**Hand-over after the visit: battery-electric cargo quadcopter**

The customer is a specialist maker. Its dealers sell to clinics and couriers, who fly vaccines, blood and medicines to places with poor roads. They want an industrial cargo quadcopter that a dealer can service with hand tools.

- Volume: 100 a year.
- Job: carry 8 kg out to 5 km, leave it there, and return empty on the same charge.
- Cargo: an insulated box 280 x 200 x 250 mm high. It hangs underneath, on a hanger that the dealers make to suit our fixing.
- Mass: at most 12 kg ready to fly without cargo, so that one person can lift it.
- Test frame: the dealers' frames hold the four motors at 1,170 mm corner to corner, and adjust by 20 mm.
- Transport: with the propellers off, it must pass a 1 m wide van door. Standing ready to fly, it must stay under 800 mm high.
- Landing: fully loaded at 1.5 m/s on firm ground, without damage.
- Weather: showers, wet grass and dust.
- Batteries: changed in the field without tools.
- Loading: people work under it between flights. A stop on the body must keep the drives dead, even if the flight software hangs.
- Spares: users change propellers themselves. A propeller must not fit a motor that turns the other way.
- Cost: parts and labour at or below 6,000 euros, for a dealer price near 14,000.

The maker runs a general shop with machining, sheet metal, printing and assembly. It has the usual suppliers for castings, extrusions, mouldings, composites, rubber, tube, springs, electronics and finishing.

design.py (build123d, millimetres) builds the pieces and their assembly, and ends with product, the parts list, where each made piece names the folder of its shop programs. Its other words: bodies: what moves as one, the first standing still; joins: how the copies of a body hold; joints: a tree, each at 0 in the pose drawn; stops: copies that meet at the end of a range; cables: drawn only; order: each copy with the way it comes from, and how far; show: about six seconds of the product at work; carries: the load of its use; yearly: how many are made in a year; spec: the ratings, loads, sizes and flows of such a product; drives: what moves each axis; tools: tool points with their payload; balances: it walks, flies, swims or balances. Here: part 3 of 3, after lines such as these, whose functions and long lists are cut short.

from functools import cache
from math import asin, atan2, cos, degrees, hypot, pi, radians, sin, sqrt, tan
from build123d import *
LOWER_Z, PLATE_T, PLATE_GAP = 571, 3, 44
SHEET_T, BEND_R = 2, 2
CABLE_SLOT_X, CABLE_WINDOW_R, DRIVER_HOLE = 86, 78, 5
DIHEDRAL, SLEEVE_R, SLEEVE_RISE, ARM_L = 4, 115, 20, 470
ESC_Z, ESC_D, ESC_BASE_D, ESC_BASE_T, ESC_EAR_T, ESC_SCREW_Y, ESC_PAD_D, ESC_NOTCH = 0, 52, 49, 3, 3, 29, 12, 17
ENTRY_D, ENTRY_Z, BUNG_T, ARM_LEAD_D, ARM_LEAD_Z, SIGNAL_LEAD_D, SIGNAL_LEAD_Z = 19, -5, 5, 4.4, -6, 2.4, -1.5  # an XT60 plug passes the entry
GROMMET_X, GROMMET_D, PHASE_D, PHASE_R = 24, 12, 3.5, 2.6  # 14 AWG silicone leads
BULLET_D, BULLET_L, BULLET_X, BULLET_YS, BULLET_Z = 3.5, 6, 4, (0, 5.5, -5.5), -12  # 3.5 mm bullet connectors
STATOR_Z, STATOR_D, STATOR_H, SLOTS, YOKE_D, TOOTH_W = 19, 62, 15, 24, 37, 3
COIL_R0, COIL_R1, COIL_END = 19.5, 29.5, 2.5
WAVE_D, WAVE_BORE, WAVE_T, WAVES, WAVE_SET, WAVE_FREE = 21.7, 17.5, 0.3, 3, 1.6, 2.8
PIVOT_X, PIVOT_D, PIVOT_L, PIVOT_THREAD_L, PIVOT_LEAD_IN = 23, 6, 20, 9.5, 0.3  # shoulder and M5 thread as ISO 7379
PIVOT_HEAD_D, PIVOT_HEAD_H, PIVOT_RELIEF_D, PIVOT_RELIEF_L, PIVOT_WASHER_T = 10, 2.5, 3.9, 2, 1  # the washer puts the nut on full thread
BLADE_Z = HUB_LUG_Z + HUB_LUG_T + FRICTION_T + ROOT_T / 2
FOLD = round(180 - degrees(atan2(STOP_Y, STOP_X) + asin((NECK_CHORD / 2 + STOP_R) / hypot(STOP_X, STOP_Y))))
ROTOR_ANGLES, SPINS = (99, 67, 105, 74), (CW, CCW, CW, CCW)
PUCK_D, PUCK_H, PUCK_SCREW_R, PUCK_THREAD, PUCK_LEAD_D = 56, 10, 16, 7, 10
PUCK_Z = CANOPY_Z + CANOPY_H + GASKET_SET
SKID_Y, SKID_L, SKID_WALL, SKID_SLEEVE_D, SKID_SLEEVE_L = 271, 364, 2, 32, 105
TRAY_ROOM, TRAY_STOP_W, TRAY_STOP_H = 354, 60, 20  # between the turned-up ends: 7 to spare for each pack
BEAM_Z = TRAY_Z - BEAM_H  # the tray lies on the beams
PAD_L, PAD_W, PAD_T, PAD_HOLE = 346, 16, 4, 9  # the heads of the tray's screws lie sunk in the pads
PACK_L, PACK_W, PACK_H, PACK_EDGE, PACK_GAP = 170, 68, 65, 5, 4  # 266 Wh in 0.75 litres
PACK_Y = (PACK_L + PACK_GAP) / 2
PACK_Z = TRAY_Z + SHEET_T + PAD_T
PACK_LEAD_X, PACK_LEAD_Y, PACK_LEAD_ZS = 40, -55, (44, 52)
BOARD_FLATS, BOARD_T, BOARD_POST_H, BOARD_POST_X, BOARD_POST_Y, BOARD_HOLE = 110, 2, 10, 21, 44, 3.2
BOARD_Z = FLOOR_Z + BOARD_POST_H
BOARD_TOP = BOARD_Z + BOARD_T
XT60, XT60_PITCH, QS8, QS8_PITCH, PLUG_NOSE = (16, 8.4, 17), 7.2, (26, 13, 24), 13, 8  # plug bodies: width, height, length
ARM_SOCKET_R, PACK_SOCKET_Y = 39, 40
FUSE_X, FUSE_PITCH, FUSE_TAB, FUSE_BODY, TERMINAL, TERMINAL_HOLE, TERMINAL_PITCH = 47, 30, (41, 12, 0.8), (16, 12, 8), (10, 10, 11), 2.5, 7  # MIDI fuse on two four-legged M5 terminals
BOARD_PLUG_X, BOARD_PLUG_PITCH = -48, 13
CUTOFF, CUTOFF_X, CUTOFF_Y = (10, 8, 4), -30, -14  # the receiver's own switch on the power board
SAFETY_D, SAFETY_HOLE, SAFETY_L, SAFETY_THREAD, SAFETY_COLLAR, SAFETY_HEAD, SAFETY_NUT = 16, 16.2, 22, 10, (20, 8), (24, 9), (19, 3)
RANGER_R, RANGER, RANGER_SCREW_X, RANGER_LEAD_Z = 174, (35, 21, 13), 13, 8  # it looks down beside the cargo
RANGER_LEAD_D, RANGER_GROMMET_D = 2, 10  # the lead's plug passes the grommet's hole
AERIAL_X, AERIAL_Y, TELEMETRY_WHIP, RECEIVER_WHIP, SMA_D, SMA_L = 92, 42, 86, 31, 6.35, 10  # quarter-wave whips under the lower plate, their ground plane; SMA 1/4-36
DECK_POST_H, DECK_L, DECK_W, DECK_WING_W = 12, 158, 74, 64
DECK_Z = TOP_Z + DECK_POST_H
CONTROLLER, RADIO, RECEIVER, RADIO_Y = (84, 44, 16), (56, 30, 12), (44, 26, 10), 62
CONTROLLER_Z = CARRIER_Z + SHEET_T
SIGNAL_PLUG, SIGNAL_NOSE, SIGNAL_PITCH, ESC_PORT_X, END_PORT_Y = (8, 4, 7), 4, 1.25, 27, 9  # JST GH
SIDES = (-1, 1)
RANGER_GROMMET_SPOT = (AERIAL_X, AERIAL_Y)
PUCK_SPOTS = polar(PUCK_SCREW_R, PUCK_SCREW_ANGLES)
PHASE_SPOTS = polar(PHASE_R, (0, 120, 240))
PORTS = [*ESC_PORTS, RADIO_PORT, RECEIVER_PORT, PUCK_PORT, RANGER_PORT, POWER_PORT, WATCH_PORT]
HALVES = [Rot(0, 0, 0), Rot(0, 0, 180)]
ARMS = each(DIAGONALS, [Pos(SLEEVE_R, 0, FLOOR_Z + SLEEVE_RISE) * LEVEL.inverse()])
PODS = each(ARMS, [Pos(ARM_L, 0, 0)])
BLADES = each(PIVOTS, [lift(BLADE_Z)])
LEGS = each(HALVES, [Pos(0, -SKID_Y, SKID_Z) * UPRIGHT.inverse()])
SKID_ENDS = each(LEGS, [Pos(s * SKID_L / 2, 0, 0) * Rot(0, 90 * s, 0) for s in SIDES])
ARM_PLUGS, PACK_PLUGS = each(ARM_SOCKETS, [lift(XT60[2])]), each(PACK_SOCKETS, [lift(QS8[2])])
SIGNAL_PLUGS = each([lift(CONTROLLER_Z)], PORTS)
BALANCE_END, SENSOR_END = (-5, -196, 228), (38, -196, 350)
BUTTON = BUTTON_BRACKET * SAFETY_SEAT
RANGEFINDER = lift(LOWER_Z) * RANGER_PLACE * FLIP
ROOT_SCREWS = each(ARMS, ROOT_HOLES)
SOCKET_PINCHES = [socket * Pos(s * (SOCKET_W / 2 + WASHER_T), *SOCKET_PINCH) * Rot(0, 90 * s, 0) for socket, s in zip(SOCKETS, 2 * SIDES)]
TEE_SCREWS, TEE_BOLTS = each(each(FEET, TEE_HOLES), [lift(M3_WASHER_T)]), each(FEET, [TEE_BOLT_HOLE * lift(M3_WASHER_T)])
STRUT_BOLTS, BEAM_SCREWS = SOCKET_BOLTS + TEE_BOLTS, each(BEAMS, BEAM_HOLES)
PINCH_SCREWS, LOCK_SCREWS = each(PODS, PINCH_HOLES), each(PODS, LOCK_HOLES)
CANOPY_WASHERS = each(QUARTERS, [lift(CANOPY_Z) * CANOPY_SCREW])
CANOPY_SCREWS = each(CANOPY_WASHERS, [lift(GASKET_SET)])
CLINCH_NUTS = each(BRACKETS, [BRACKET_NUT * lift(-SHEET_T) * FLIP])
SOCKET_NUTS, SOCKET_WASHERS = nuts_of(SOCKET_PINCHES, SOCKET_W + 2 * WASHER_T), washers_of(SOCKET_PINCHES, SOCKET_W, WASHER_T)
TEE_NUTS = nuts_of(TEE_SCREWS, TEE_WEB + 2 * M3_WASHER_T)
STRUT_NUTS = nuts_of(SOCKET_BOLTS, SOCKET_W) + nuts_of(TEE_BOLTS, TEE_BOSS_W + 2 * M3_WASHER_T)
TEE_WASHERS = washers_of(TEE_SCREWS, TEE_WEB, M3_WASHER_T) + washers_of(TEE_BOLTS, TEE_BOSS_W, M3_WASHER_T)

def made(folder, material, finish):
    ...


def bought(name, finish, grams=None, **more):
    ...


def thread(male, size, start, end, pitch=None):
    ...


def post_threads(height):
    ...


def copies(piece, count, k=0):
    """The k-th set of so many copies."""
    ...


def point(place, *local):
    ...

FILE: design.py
def way(place, *local):
    """A direction of that place, its z if none is given."""
    return [round(v, 5) for v in (place * Pos(*(local or (0, 0, 1)))).position - place.position]


def put(names, direction, travel):
    return {"put": [names] if isinstance(names, str) else names, "from": direction, "travel": travel}


def fit(piece, places, travel, numbers=None):
    """One step for each copy, along its own axis."""
    return [put(f"{piece}-{n + 1}", way(places[n]), travel) for n in numbers or range(len(places))]


def group(name, first, *steps):
    return {"group": name, "steps": [{"put": [first]}, *steps]}


def lead(diameter, colour, radius, *path):
    """A cable on the frame along straight runs through these corners, with bends of that radius."""
    path = [Vector(*p) for p in path]
    runs = [(b - a).normalized() for a, b in zip(path, path[1:])]
    through = [(path[0], runs[0])]
    for corner, before, after in zip(path[1:], runs, runs[1:]):
        reach = max(radius * tan(radians(before.get_angle(after)) / 2), 3)
        through += [(corner - before * reach, before), (corner + after * reach, after)]
    through.append((path[-1], runs[-1]))
    return {"d": diameter, "finish": f"{colour} rubber", "through": [["frame", [round(v, 2) for v in p], [round(v, 4) for v in d]] for p, d in through]}


UP, DOWN = [0, 0, 1], [0, 0, -1]
BLACK, SATIN, DARK, STEEL, NYLON = "#1b1b1d anodised aluminium", "#28282a anodised aluminium", "#2a2a2d plastic", "#232325 stainless steel", "black plastic"
MOTOR_KIT = "frameless outrunner motor 6215, 24 slots, 28 poles, 170 rpm/V, 50 V 55 A"
THRUST_N, PAYLOAD_KG = 114, 8
BLADE_NAMES = [f"Blade {hand}-{n}" for hand, n in (("CW", 1), ("CW", 2), ("CCW", 1), ("CCW", 2), ("CW", 3), ("CW", 4), ("CCW", 3), ("CCW", 4))]
HUBS, BELL_CAPS = ([f"{piece}{hand}-{n}" for n in (1, 2) for hand in ("", " CCW")] for piece in ("Hub", "Bell cap"))
SMA_PITCH = 0.706

pieces = {
    "Lower plate": made("lower_plate", "aluminium 6061-T6", SATIN),
    "Upper plate": made("upper_plate", "aluminium 6061-T6", SATIN),
    "Spacer": made("spacer", "aluminium 6061-T6", BLACK),
    "Root sleeve": made("root_sleeve", "aluminium 7075-T6", BLACK),
    "Arm tube": made("arm_tube", "aluminium 7075-T6", SATIN),
    "Pod housing": made("pod_housing", "aluminium 6061-T6", BLACK),
    "Pod gasket": made("pod_gasket", "rubber EPDM", "black rubber"),
    "Pod cover": made("pod_cover", "aluminium 6061-T6", BLACK),
    "Motor base": made("motor_base", "aluminium 6061-T6", BLACK),
    "Motor shaft": made("motor_shaft", "stainless steel 303", "stainless steel"),
    "Bearing spacer": made("bearing_spacer", "aluminium 6061-T6", "aluminium"),
    "End washer": made("end_washer", "stainless steel 303", "stainless steel"),
    "Flux ring": made("flux_ring", "mild steel S235", "black paint"),
    "Bell cap": made("bell_cap", "aluminium 7075-T6", BLACK),
    "Bell cap CCW": made("bell_cap_ccw", "aluminium 7075-T6", BLACK),
    "Hub": made("hub", "aluminium 7075-T6", BLACK),
    "Hub CCW": made("hub_ccw", "aluminium 7075-T6", BLACK),
    "Hub plate": made("hub_plate", "aluminium 6061-T6", BLACK),
    "Blade CW": made("blade_cw", "PA6-GF30", "#3a3a3e plastic"),
    "Blade CCW": made("blade_ccw", "PA6-GF30", "#3a3a3e plastic"),
    "Root bush": made("root_bush", "aluminium 7075-T6", BLACK),
    "Leg socket": made("leg_socket", "aluminium 7075-T6", BLACK),
    "Strut": made("strut", "aluminium 7075-T6", SATIN),
    "Skid": made("skid", "aluminium 7075-T6", SATIN),
    "Tee": made("tee", "PA12", NYLON),
    "Skid sleeve": made("skid_sleeve", "rubber EPDM", "black rubber"),  # 70 Shore A
    "Tray beam": made("tray_beam", "aluminium 6061-T6", BLACK),
    "Battery tray": made("battery_tray", "aluminium 5052-H32", SATIN),
    "Battery pad": made("battery_pad", "rubber EPDM", "black rubber"),
    "Power board": made("power_board", "FR4", "green plastic"),
    "Board tub": made("board_tub", "PA12", NYLON),
    "Socket seal": made("socket_seal", "foam", "black rubber"),  # closed-cell EPDM
    "Button bracket": made("button_bracket", "aluminium 5052-H32", BLACK),
    "Deck": made("deck", "aluminium 5052-H32", SATIN),
    "Controller plate": made("controller_plate", "stainless steel 304", "stainless steel"),
    "Canopy bracket": made("canopy_bracket", "aluminium 5052-H32", BLACK),
    "Canopy": made("canopy", "ABS", "#2b2b2f paint"),
    "Puck gasket": made("puck_gasket", "rubber EPDM", "black rubber"),
    "Canopy washer": bought("rubber washer 3.2 x 7 x 1", "black rubber", material="rubber EPDM"),
    "Stator core": bought(MOTOR_KIT, "steel", 150, material="steel"),
    "Stator winding": bought(MOTOR_KIT, "copper", 80, material="copper"),
    "Magnet ring": bought(MOTOR_KIT, "nickel", 40, material="steel"),
    "Bearing outer ring": {"bought": "BEARING 6900"},
    "Bearing inner ring": {"bought": "BEARING 6900"},
    "Wave spring": bought(f"wave spring washer for a 22 mm bearing, {WAVE_FREE} free, 48 N at {WAVE_SET}", "stainless steel", material="stainless spring steel 301", flexible=True),
    "Speed controller": bought("potted sensorless speed controller 60 V 80 A on an aluminium base", NYLON, 55),
    "Grommet": bought("split grommet 12 mm for three leads and a 4 mm wall", "black rubber", material="rubber EPDM"),
    "Rangefinder grommet": bought("split grommet 10 mm for one lead and a 3 mm wall", "black rubber", material="rubber EPDM"),
    "Edge trim": bought("rubber U channel for 2 mm sheet, 5 x 8.5, cut to length", "black rubber", material="rubber EPDM"),
    "Entry bung": bought("split sealing insert 19 mm for three leads", "black rubber", material="rubber EPDM"),
    "Phase plug": bought("sleeved bullet plug 3.5 mm, 60 A peak", "brass", 0.7),
    "Thermal pad": bought("self-adhesive thermal gap pad 1.5 mm, 3 W/mK, cut to the controller's base", "grey rubber", material="rubber"),
    "Friction washer": bought("PTFE thrust washer 6.2 x 24 x 1", DARK, material="PTFE"),
    "Pivot screw": bought("low-head shoulder screw 6 x 20, M5, A4-80", STEEL, 7, material="stainless steel 316",
                          threads=[thread(True, 5, (0, 0, -PIVOT_L - PIVOT_RELIEF_L), (0, 0, -PIVOT_L - PIVOT_THREAD_L))]),
    "Skid plug": bought("rubber tube plug for 16 x 2", "black rubber", 2, material="rubber EPDM"),
    "Battery pack": bought("lithium-polymer battery 6S 22.2 V 12 Ah, 10C, 20C peak, with thermistor and charge protection, no cut-out in discharge", "#c3cfe0 plastic", 1560),
    "Strap": bought("hook-and-loop battery strap 20 mm with buckle", "black fabric", 8, material="fabric"),
    "Balance plug": bought("JST XH plug, 7 ways", "white plastic", 1),
    "Thermistor plug": bought("JST XH plug, 2 ways", "white plastic", 0.4),
    "Main fuse": bought("MIDI fuse 200 A 58 V", "orange plastic", 5),
    "Fuse terminal": bought("solder-in screw terminal M5, 250 A", "brass", 8, material="brass C360", threads=[thread(False, 5, (0, 0, TERMINAL[2]), (0, 0, 2))]),
    "Main switch": bought("solid-state power switch 60 V 250 A, with soft start and current output", "aluminium", 25),
    "Cutoff switch": bought("latching pulse switch 5 V, worked by a receiver's servo output", NYLON, 2),
    "Arm socket": bought("XT60PW board socket 30 A, 60 A peak", "yellow plastic", 4),
    "Arm plug": bought("XT60 plug 30 A, 60 A peak", "yellow plastic", 4),
    "Pack socket": bought("QS8 board socket 110 A, 300 A peak", NYLON, 14),
    "Pack plug": bought("QS8-S anti-spark plug 110 A, 300 A peak", NYLON, 16),
    "Safety switch": bought("lit mushroom stop button 16 mm, twist to release, IP67, gold changeover contact, 24 V 0.1 A", "red plastic", 14,
                            threads=[thread(True, SAFETY_D, (0, 0, 0), (0, 0, -SAFETY_THREAD), 1)]),
    "Switch nut": bought("panel nut M16 x 1", "nickel", 2, threads=[thread(False, SAFETY_D, (0, 0, 0), (0, 0, SAFETY_NUT[1]), 1)]),
    "Rangefinder": bought("laser rangefinder 5 V 0.4 W, IP65", NYLON, 10, threads=[thread(False, 3, (s * RANGER_SCREW_X, 0, 0), (s * RANGER_SCREW_X, 0, 7)) for s in SIDES]),
    "Board post": bought("stainless hexagon post M3 x 10, male and female", "stainless steel", material="stainless steel 303", threads=post_threads(BOARD_POST_H)),
    "Deck post": bought("aluminium hexagon post M3 x 12, male and female", "aluminium", material="aluminium 6061-T6", threads=post_threads(DECK_POST_H)),
    "Damper": bought("thin-walled silicone ball damper, Shore A40, 0.6 N/mm", "blue rubber", material="silicone"),
    "Flight controller": bought("flight controller with inertial unit and barometer, 5 V 2.5 W", DARK, 60),
    "Signal plug": bought("JST GH plug", "white plastic", 0.3),
    "Telemetry radio": bought("telemetry radio 868 MHz, 5 V 3 W", "blue plastic", 25),
    "Receiver": bought("control receiver 2.4 GHz, 5 V 0.5 W, with a servo output that falls silent when the signal is lost", DARK, 14),

    **{name: bought(f"whip aerial {band} with SMA bulkhead", NYLON, grams, threads=[thread(True, SMA_D, (0, 0, 0), (0, 0, -SMA_L), SMA_PITCH)])
       for name, band, grams in (("Telemetry aerial", "868 MHz", 9), ("Receiver aerial", "2.4 GHz", 6))},
    "Aerial nut": bought("SMA panel nut 1/4-36", "brass", 0.5, threads=[thread(False, SMA_D, (0, 0, 0), (0, 0, 2), SMA_PITCH)]),
    "Antenna puck": bought("satellite receiver with compass, 5 V 0.5 W", "#303036 plastic", 36, threads=[thread(False, 3, (x, y, 0), (x, y, PUCK_THREAD)) for x, y in PUCK_SPOTS]),
    # all screws are A2 stainless; those without a lock nut have a locking patch on the thread
    **{name: bought(size, STEEL) for name, size in {
        "Spacer screw": "ISO7380 M3x10", "Sleeve screw": "ISO7380 M4x10", "Controller screw": "ISO4762 M3x10", "Cover screw": "ISO7380 M3x8", "Motor screw": "ISO4762 M4x10",
        "Shaft screw": "ISO7380 M4x8", "Socket screw": "ISO7380 M4x10", "Socket pinch screw": "ISO4762 M4x30", "Tee screw": "ISO7380 M3x20", "Beam screw": "ISO7380 M3x25",
        "Tray screw": "ISO7380 M4x8", "Board screw": "ISO7380 M3x8", "Rangefinder screw": "ISO7380 M3x8", "Deck screw": "ISO7380 M3x8", "Canopy screw": "ISO7380 M3x8",
        "Puck screw": "ISO7380 M3x8", "Pinch screw": "ISO4762 M3x14", "Socket nut": "ISO10511 M4", "Tee nut": "ISO10511 M3", "Strut bolt": "ISO7380 M3x30", "Strut nut": "ISO10511 M3",
        "Post nut": "ISO10511 M3", "Pivot nut": "ISO10511 M5", "Clinch nut": "CLINCH M3", "Tee washer": "ISO7089 M3", "Socket washer": "ISO7089 M4", "Pivot washer": "ISO7089 M5",
        "Fuse screw": "ISO4762 M5x8", "Bracket screw": "ISO7380 M3x12", "Bracket nut": "ISO10511 M3"}.items()},
    **{name: bought(size, "stainless steel") for name, size in {"Root screw": "ISO7380 M3x4", "Arm dowel": "ISO2338 3x6", "Lock screw": "ISO7380 M3x6", "Hub screw": "ISO4762 M3x10"}.items()},
}

ROTOR_PARTS = {"Motor shaft": 1, "Bearing spacer": 1, "End washer": 1, "Shaft screw": 1, "Magnet ring": 1, "Flux ring": 1, "Bearing inner ring": 2,
               "Hub screw": 4, "Hub plate": 1, "Friction washer": 4, "Pivot screw": 2, "Pivot washer": 2, "Pivot nut": 2}
bodies = {"frame": ["Lower plate-1"],
          **{f"rotor {k + 1}": [*(name for piece, count in ROTOR_PARTS.items() for name in copies(piece, count, k)), BELL_CAPS[k], HUBS[k]] for k in range(4)},
          **{f"blade {n + 1}": [name, f"Root bush-{n + 1}"] for n, name in enumerate(BLADE_NAMES)}}

joins = [
    *[[f"{a}-{n}", f"{b}-{n}", how] for n in range(1, 5) for a, b, how in (
        ("Arm tube", "Root sleeve", "glue"), ("Arm tube", "Pod housing", "clamp"), ("Grommet", "Pod housing", "snap"), ("Entry bung", "Pod housing", "press"),
        ("Stator core", "Motor base", "glue"), ("Magnet ring", "Flux ring", "glue"), ("Thermal pad", "Speed controller", "glue"),
        ("Strut", "Leg socket", "clamp"), ("Strut", "Tee", "clamp"), ("Clinch nut", "Canopy bracket", "press"))],
    *[[f"{piece}-{k + 1}", cap, how] for k, cap in enumerate(BELL_CAPS) for piece, how in (("Motor shaft", "press"), ("Flux ring", "glue"))],
    *[[f"Arm dowel-{n + 1}", seat, "press"] for n, seat in enumerate(copies("Root sleeve", 4) + copies("Pod housing", 4))],
    *[[name, f"Root bush-{n + 1}", "overmould"] for n, name in enumerate(BLADE_NAMES)],
    # light fits that the shoulders and the end washer keep in place; the upper outer rings are greased and slide, the lower ones also take retaining compound
    *[[f"Bearing inner ring-{n + 1}", f"Motor shaft-{n // 2 + 1}", "press"] for n in range(8)],
    *[[f"Bearing outer ring-{2 * k + 1}", f"Motor base-{k + 1}", "press"] for k in range(4)],
    *[[f"{a}-{n + 1}", f"Skid-{n // 2 + 1}", how] for n in range(4) for a, how in (("Tee", "clamp"), ("Skid sleeve", "glue"), ("Skid plug", "press"))],
    *[[name, "Battery tray-1", "glue"] for name in copies("Battery pad", 2) + copies("Edge trim", 2)],
    ["Board tub-1", "Lower plate-1", "glue"], ["Rangefinder grommet-1", "Lower plate-1", "snap"],  # the tub is bedded in sealant
    *[[f"Strap-{n}", held, "tie"] for n in (1, 2) for held in (f"Battery pack-{n}", "Battery tray-1")],  # each is drawn tight round pack and tray, and shuts by hook and loop
    *[[name, "Power board-1", "solder"] for name in [*copies("Arm socket", 4), *copies("Pack socket", 2), *copies("Fuse terminal", 2), "Main switch-1", "Cutoff switch-1"]],
    # plugs are held by their sprung contacts, the signal plugs by a latch, and all come out by hand
    *[[f"{kind} plug-{n + 1}", f"{kind} socket-{n + 1}", "press"] for kind, count in (("Arm", 4), ("Pack", 2)) for n in range(count)],
    *[[name, f"Speed controller-{k + 1}", "press"] for k in range(4) for name in copies("Phase plug", 3, k)],
    *[[name, "Flight controller-1", "press"] for name in copies("Signal plug", len(PORTS))],
    *[[name, plate, "snap"] for name in copies("Damper", 4) for plate in ("Deck-1", "Controller plate-1")],
    ["Flight controller-1", "Controller plate-1", "glue"], ["Telemetry radio-1", "Deck-1", "glue"], ["Receiver-1", "Deck-1", "glue"],  # by adhesive pads
]

joints = [
    *[{"name": f"rotor {k + 1}", "type": "hinge", "on": "frame", "moves": f"rotor {k + 1}", "at": point(pod, 0, 0, STATOR_Z), "axis": way(pod)} for k, pod in enumerate(PODS)],
    *[{"name": f"fold {n + 1}", "type": "hinge", "on": f"rotor {n // 2 + 1}", "moves": f"blade {n + 1}", "at": point(blade, 0, 0, 0), "axis": way(blade), "range": [-FOLD, FOLD],
       "holds_by": [f"Friction washer-{2 * n + 2}", BLADE_NAMES[n]]} for n, blade in enumerate(BLADES)],
]


def arm_steps(k):
    n, arm, pod = k + 1, ARMS[k], PODS[k]
    up, down, outward = way(pod), way(pod, 0, 0, -1), way(arm, 1, 0, 0)
    return [
        group(f"arm {n}", f"Root sleeve-{n}", put(f"Arm dowel-{n}", up, 8), put(f"Arm tube-{n}", outward, 62), *fit("Root screw", ROOT_SCREWS, 6, range(2 * k, 2 * n))),
        put(f"@arm {n}", UP, 50), put(copies("Sleeve screw", 4, k), DOWN, 12),
        # each bell is then spun, and balanced with putty to 0.5 g mm
        group(f"bell {n}", BELL_CAPS[k], put(f"Motor shaft-{n}", up, 40), put(f"Flux ring-{n}", down, 20), put(f"Magnet ring-{n}", down, 20)),
        # the lower inner ring stands on the press's anvil, and the spacer backs the upper one, so that the shaft's force passes no ball
        group(f"motor {n}", f"Motor base-{n}",
              put([f"Bearing outer ring-{2 * n - 1}", f"Bearing inner ring-{2 * n - 1}"], down, 8), put(f"Bearing spacer-{n}", up, 24), put(f"Wave spring-{n}", up, 10),
              put([f"Bearing outer ring-{2 * n}", f"Bearing inner ring-{2 * n}"], up, 8),
              put([f"Stator core-{n}", f"Stator winding-{n}"], up, 20), put(f"@bell {n}", up, 35), put(f"End washer-{n}", down, 5), put(f"Shaft screw-{n}", down, 10)),
        group(f"pod {n}", f"Pod housing-{n}", put(f"Arm dowel-{n + 4}", up, 8), put(f"Grommet-{n}", up, 16), put(f"@motor {n}", up, 20), put(copies("Motor screw", 4, k), down, 35),
              put(f"Speed controller-{n}", down, 20), put(copies("Controller screw", 2, k), down, 26), put(copies("Phase plug", 3, k), outward, 8),
              put(f"Entry bung-{n}", way(arm, -1, 0, 0), 55), put(f"Thermal pad-{n}", down, 12), put(f"Pod gasket-{n}", down, 12), put(f"Pod cover-{n}", down, 12),
              put(copies("Cover screw", 4, k), down, 12)),
        put(f"@pod {n}", outward, 50), *fit("Lock screw", LOCK_SCREWS, 8, range(4 * k, 4 * n)), *fit("Pinch screw", PINCH_SCREWS, 16, range(2 * k, 2 * n))]


def leg_steps(k):
    n, leg, pair, feet = k + 1, LEGS[k], (2 * k, 2 * k + 1), (2 * k + 4, 2 * k + 5)
    up, down, ends = way(leg), way(leg, 0, 0, -1), [way(SKID_ENDS[i]) for i in pair]
    return [
        group(f"leg {n}", f"Skid-{n}",
              *[put(f"{piece}-{i + 1}", end, travel) for piece, travel in (("Tee", 150), ("Skid sleeve", SKID_SLEEVE_L + 2), ("Skid plug", 14)) for i, end in zip(pair, ends)],
              put(copies("Strut", 2, k), up, 35), put(f"Tray beam-{n}", up, 250),
              *fit("Tee washer", TEE_WASHERS, 3, [*range(8 * k, 8 * n), *range(16 + 4 * k, 16 + 4 * n)]), *fit("Strut bolt", STRUT_BOLTS, 32, feet), *fit("Strut nut", STRUT_NUTS, 10, feet),
              *fit("Tee screw", TEE_SCREWS, 22, range(4 * k, 4 * n)), *fit("Tee nut", TEE_NUTS, 10, range(4 * k, 4 * n)), *fit("Beam screw", BEAM_SCREWS, 27, pair)),
        put(f"@leg {n}", down, 35), *fit("Strut bolt", STRUT_BOLTS, 32, pair), *fit("Strut nut", STRUT_NUTS, 12, pair),
        *fit("Socket washer", SOCKET_WASHERS, 3, range(4 * k, 4 * n)), *fit("Socket pinch screw", SOCKET_PINCHES, 32, pair), *fit("Socket nut", SOCKET_NUTS, 12, pair)]


def propeller_steps(k):
    n, up, down = k + 1, way(PODS[k]), way(PODS[k], 0, 0, -1)
    washers, pair = copies("Friction washer", 4, k), (2 * k, 2 * k + 1)
    return [
        *[group(f"blade {i + 1}", f"Root bush-{i + 1}", put(BLADE_NAMES[i], up, 12)) for i in pair],
        # the blades are weighed and paired; the propeller is balanced on a mandrel to 5 g mm, by sanding the heavier tip
        group(f"propeller {n}", HUBS[k], put(washers[0::2], up, 10), *[put(f"@blade {i + 1}", up, 25) for i in pair], put(washers[1::2], up, 10), put(f"Hub plate-{n}", up, 10),
              put(copies("Pivot screw", 2, k), up, 32), put(copies("Pivot washer", 2, k), down, 12), put(copies("Pivot nut", 2, k), down, 12)),
        put(f"@propeller {n}", up, 15), put(copies("Hub screw", 4, k), up, 40)]


order = [
    {"put": ["Lower plate-1"]},
    put(copies("Leg socket", 4), DOWN, 10), put(copies("Socket screw", 8), UP, 12),
    put(copies("Spacer", 8), UP, 10), put(copies("Spacer screw", 8), DOWN, 12),
    put(copies("Board post", 4), UP, 10), put(copies("Post nut", 4), DOWN, 8),
    put("Board tub-1", UP, 15), put("Rangefinder-1", DOWN, 10), put(copies("Rangefinder screw", 2), UP, 10), put("Rangefinder grommet-1", DOWN, 8),
    put("Button bracket-1", UP, 10), put(copies("Bracket screw", 2), UP, 14), put(copies("Bracket nut", 2), DOWN, 10),
    put("Safety switch-1", way(BUTTON), SAFETY_L + 2), put("Switch nut-1", way(BUTTON, 0, 0, -1), SAFETY_L),
    put(["Telemetry aerial-1", "Receiver aerial-1"], DOWN, 12), put(copies("Aerial nut", 2), UP, 10),
    *[step for k in range(4) for step in arm_steps(k)],
    put("Upper plate-1", UP, 20), put(copies("Sleeve screw", 16, 1), UP, 12), put(copies("Deck post", 4), UP, 10),
    group("board", "Power board-1", put([*copies("Arm socket", 4), *copies("Fuse terminal", 2), "Main switch-1", "Cutoff switch-1"], UP, 10), put(copies("Pack socket", 2), DOWN, 10),
          put(copies("Socket seal", 2), DOWN, QS8[2] + 2)),
    put("@board", UP, 80), put(copies("Board screw", 4), UP, 10), put("Main fuse-1", UP, 10), put(copies("Fuse screw", 2), UP, 10), *fit("Arm plug", ARM_PLUGS, 10),
    *[step for k in range(4) for step in (group(f"bracket {k + 1}", f"Canopy bracket-{k + 1}", *fit("Clinch nut", CLINCH_NUTS, 4, [k])), put(f"@bracket {k + 1}", UP, 10))],
    put(copies("Spacer screw", 4, 2), UP, 24),
    # the tray goes onto the first leg's beam, and the second leg comes up under it
    *leg_steps(0), group("tray", "Battery tray-1", put(copies("Battery pad", 2), UP, 5), put(copies("Edge trim", 2), UP, 10)), put("@tray", [0, 1, 0], TRAY_ROOM), put(copies("Tray screw", 2), UP, 40),
    *leg_steps(1), put(copies("Tray screw", 2, 1), UP, 40),
    group("deck", "Deck-1", put(copies("Damper", 4), UP, 8), put("Controller plate-1", UP, 8), put(["Flight controller-1", "Telemetry radio-1", "Receiver-1"], UP, 20)),
    put("@deck", UP, 20), put(copies("Deck screw", 4), UP, 10), *fit("Signal plug", SIGNAL_PLUGS, 6),
    group("canopy", "Canopy-1", put("Puck gasket-1", UP, 10), put("Antenna puck-1", UP, 10), put(copies("Puck screw", 3), DOWN, 10)), put("@canopy", UP, 110),
    *fit("Canopy washer", CANOPY_WASHERS, 4), *fit("Canopy screw", CANOPY_SCREWS, 10),
    *[{"put": [f"Battery pack-{k + 1}"], "path": [[0, 0, TRAY_STOP_H - PAD_T], way(half, 0, -190, 0)]} for k, half in enumerate(HALVES)],
    {"put": copies("Strap", 2), "in_place": "threaded"}, put(copies("Pack plug", 2), DOWN, 12), put([*copies("Balance plug", 2), *copies("Thermistor plug", 2)], DOWN, 10),  # all three hang on the packs' leads
    *[step for k in range(4) for step in propeller_steps(k)],
]

# Supply rails
#   44.4 V: two 6S packs, joined in series on the power board; 52 A in hover, 212 A for seconds; two 8 AWG leads and a QS8-S plug for each pack
#   44.4 V switched: behind the 200 A fuse and the main switch, to four XT60 sockets; 53 A peak each; two 12 AWG leads through each arm
#   5 V, 3 A: regulator on the power board, fed from the packs through its own 2 A fuse; to the flight controller, and from it to its sensors and radios
# Motors: each has an 80 A speed controller in its pod, three 14 AWG phase leads with bullet plugs, and a PWM lead from the flight controller; no brakes or encoders
# Stop button: its break contact feeds the main switch's enable from the packs, so with a broken lead or the plug off the drives stay dead. Pressed in, its make contact pulls the
#   enable low, which cuts all four drives whatever the flight controller does, and leaves the avionics on. Its lamp burns while the switched rail is live
# Hold: while armed, the flight controller lets the switched rail feed the enable too, so that a lead that breaks in flight doesn't drop the aircraft; a dead rail can't be woken
#   that way. The button is the lock-out for work on the ground; rotors are armed and, while they turn, stopped from the transmitter
# Cut-off: the receiver's servo output works a latching switch on the power board, which pulls the enable low whatever the flight controller does. It takes half a second of stop pulses,
#   ignores a silent lead, and lets go only when the packs are unplugged
# Sensors: total voltage and current come with the 5 V lead. The watch lead brings the voltage between the packs, the switched rail and the button's state, and takes the hold back.
#   The flight controller judges each pack by itself: it won't arm with the two over 0.5 V apart, and warns and lands on the weaker one; no pack cuts out in flight
#   Puck, rangefinder, telemetry radio and receiver each have a port of the flight controller; a coaxial lead joins each radio to its aerial
# The packs' balance and thermistor leads are for the charger, and hang free in flight
PORT_Z, PLUG_OUT = CONTROLLER_Z + CONTROLLER[2] / 2, SIGNAL_PLUG[2] - SIGNAL_NOSE
PLUG_ENDS = [point(plug, 0, 0, PLUG_OUT) for plug in SIGNAL_PLUGS]
ESC_END, LEAD_Z = ARM_L - ESC_D / 2, 607
cables = []
for arm, pod, plug, signal, end in zip(ARMS, PODS, ARM_PLUGS, SIGNAL_PLUGS, PLUG_ENDS):
    for side, colour in ((-1, "red"), (1, "black")):
        y = side * XT60_PITCH / 2
        cables.append(lead(ARM_LEAD_D, colour, 40, point(plug, y, 0, XT60[2]), point(plug, y, 0, XT60[2] + 12), point(arm, -4, y, ARM_LEAD_Z), point(arm, ESC_END + 0.3, y, ARM_LEAD_Z)))
    riser = point(arm, -24, 0, 7)
    cables.append(lead(SIGNAL_LEAD_D, "white", 10, end, point(signal, 0, 0, 22), (*riser[:2], PORT_Z), riser, point(arm, 300, 0, 7), point(arm, 380, 0, SIGNAL_LEAD_Z), point(arm, ESC_END, 0, SIGNAL_LEAD_Z)))
    for (x, y), socket_y in zip(PHASE_SPOTS, BULLET_YS):
        path = (GROMMET_X + x, y, STATOR_Z - COIL_END), (GROMMET_X + x, y, BULLET_Z), (BULLET_X + BULLET_L, socket_y, BULLET_Z)
        cables.append(lead(PHASE_D, "black", 3 * PHASE_D, *[point(pod, *p) for p in path]))
PACK_END, BOOT_Y, PLUG_Z = -PACK_Y - PACK_L / 2, PACK_LEAD_Y - PACK_Y, BOARD_Z - 2 * QS8[2]
for half in HALVES:
    for height, side, colour in zip(PACK_LEAD_ZS, (1, -1), ("black", "red")):
        x, z = side * QS8_PITCH / 2, PACK_Z + height
        path = (PACK_LEAD_X, BOOT_Y, z), (PACK_LEAD_X, -124 + 4 * side, z), (PACK_LEAD_X + 2, -100 + 4 * side, z + 34), (PACK_LEAD_X + 2, -50 + 4 * side, z + 52), (x, -PACK_SOCKET_Y, 508 + 2 * side), (x, -PACK_SOCKET_Y, PLUG_Z)
        cables.append(lead(6, colour, 20, *[point(half, *p) for p in path]))
    for diameter, x, tag, knee in ((3, -24, BALANCE_END, 357), (2, 25, SENSOR_END, 362)):  # balance and thermistor leads
        path = (x, PACK_END, PACK_Z + 19), (x, PACK_END - 20, PACK_Z + 19), (*tag[:2], knee), tag
        cables.append(lead(diameter, "#6e2420", 5 * diameter, *[point(half, *p) for p in path]))
for end, y, top, data in ((PLUG_ENDS[4], RADIO_Y, RADIO[2], ("white", "green")), (PLUG_ENDS[5], -RADIO_Y, RECEIVER[2], ("white",))):
    for n, colour in enumerate(("red", *data, "black")):  # 5 V, data and return; the telemetry radio's serial port has a data core each way
        x = (n - (len(data) + 1) / 2) * SIGNAL_PITCH
        cables.append(lead(1.1, colour, 5.5, (x, *end[1:]), (x, y, PORT_Z), (x, y, DECK_Z + SHEET_T + top)))
for s, size in zip(SIDES, (RADIO, RECEIVER)):
    z = DECK_Z + SHEET_T + size[2] / 2
    path = (size[0] / 2 + SMA_L, RADIO_Y, z), (48, RADIO_Y, z), (CABLE_SLOT_X, 14, z), (CABLE_SLOT_X, 14, 604), (AERIAL_X, AERIAL_Y, 598), (AERIAL_X, AERIAL_Y, LOWER_Z + SMA_L)
    cables.append(lead(1.8, "brown", 7, *[(s * x, -s * y, z) for x, y, z in path]))
cables += [
    # from the receiver's servo output to the cut-off switch
    lead(1.8, "blue", 6, (-12, -RADIO_Y, DECK_Z + SHEET_T + RECEIVER[2]), (-12, -RADIO_Y, PORT_Z), (-50, -RADIO_Y, PORT_Z), (-50, -RADIO_Y, LEAD_Z),
         (CUTOFF_X, CUTOFF_Y, LEAD_Z), (CUTOFF_X, CUTOFF_Y, BOARD_TOP + CUTOFF[2])),
    # the puck's lead has a loop, so that the canopy lifts off before it is unplugged
    lead(2, "black", 7.5, PLUG_ENDS[6], (58, -END_PORT_Y, PORT_Z), *[(x, y, PORT_Z + 16) for x, y in ((58, -END_PORT_Y), (30, 40), (-40, 40), (-40, -40), (0, -40), (0, 0))], (0, 0, PUCK_Z)),
    lead(RANGER_LEAD_D, "grey", 6, PLUG_ENDS[7], (CABLE_SLOT_X, END_PORT_Y, PORT_Z), (CABLE_SLOT_X, END_PORT_Y, LEAD_Z), (*RANGER_GROMMET_SPOT, 594), (*RANGER_GROMMET_SPOT, LOWER_Z - RANGER_LEAD_Z),
         point(RANGEFINDER, 0, 2 * RANGER[1], RANGER_LEAD_Z), point(RANGEFINDER, 0, RANGER[1] / 2, RANGER_LEAD_Z)),
    # the 5 V lead, the watch lead and the stop button's four cores
    *[lead(2.6, colour, 8, end, (-CABLE_SLOT_X, end[1], PORT_Z), (-CABLE_SLOT_X, end[1], LEAD_Z), (BOARD_PLUG_X, y, LEAD_Z), (BOARD_PLUG_X, y, BOARD_TOP))
      for colour, end, y in (("red", PLUG_ENDS[8], -BOARD_PLUG_PITCH), ("white", PLUG_ENDS[9], 0))],
    lead(2.6, "yellow", 8, point(BUTTON, 0, 0, -SAFETY_L), point(BUTTON, 0, 0, -SAFETY_L - 14), (-42, 62, LEAD_Z), (-65, 40, LEAD_Z), (-65, BOARD_PLUG_PITCH, LEAD_Z),
         (BOARD_PLUG_X, BOARD_PLUG_PITCH, LEAD_Z), (BOARD_PLUG_X, BOARD_PLUG_PITCH, BOARD_TOP)),
]


def folds(angle):
    return {f"fold {n + 1}": angle * SPINS[n // 2] for n in range(8)}


def spins(angle):
    return {f"rotor {k + 1}": angle * SPINS[k] for k in range(4)}


product = {
    "name": "Industrial cargo quadcopter",
    "yearly": 100,
    "pieces": pieces,
    "bodies": bodies,
    "joins": joins,
    "joints": joints,
    "stops": [{"joint": f"fold {n + 1}", "at": s * FOLD, "between": [name, HUBS[n // 2]]} for n, name in enumerate(BLADE_NAMES) for s in SIDES],
    # direct drive: 0.056 N m/A gives 3 N m at 53 A; at 6000 rpm a propeller takes that and lifts 114 N; a loaded hover takes 1.25 N m at 3850 rpm
    # stator and magnets are bought without a housing; each rotor runs on the maker's own shaft, in bought bearings
    "drives": [{"joint": f"rotor {n}", "by": [f"Stator core-{n}", f"Magnet ring-{n}"], "rated": 1.5, "peak": 3, "speed": 36000, "brake": False} for n in range(1, 5)],
    "tools": [{"on": "Tray beam-1", "at": [0, 0, BEAM_Z], "payload_kg": PAYLOAD_KG}],  # midway between the two beams
    "balances": True,
    "carries": [{"on": copies("Tray beam", 2), "newtons": 10 * PAYLOAD_KG}],
    "cables": cables,
    "order": order,
    "show": [{"move": folds(-90), "seconds": 1}, {"move": {**spins(360), **folds(0)}, "seconds": 1.5}, {"move": spins(2880), "seconds": 3.5, "steady": True}],
    "spec": {"grams": 10500,
             "volts": 44.4, "watts": 2300, "run_hours": 0.19,  # hovering with full cargo, to a fifth of the charge
             "loads": [{"on": "Hub-1", "newtons": THRUST_N, "way": way(PODS[0]), "at": point(PODS[0], 0, 0, BLADE_Z)}]},  # full thrust; the four arms are alike
}
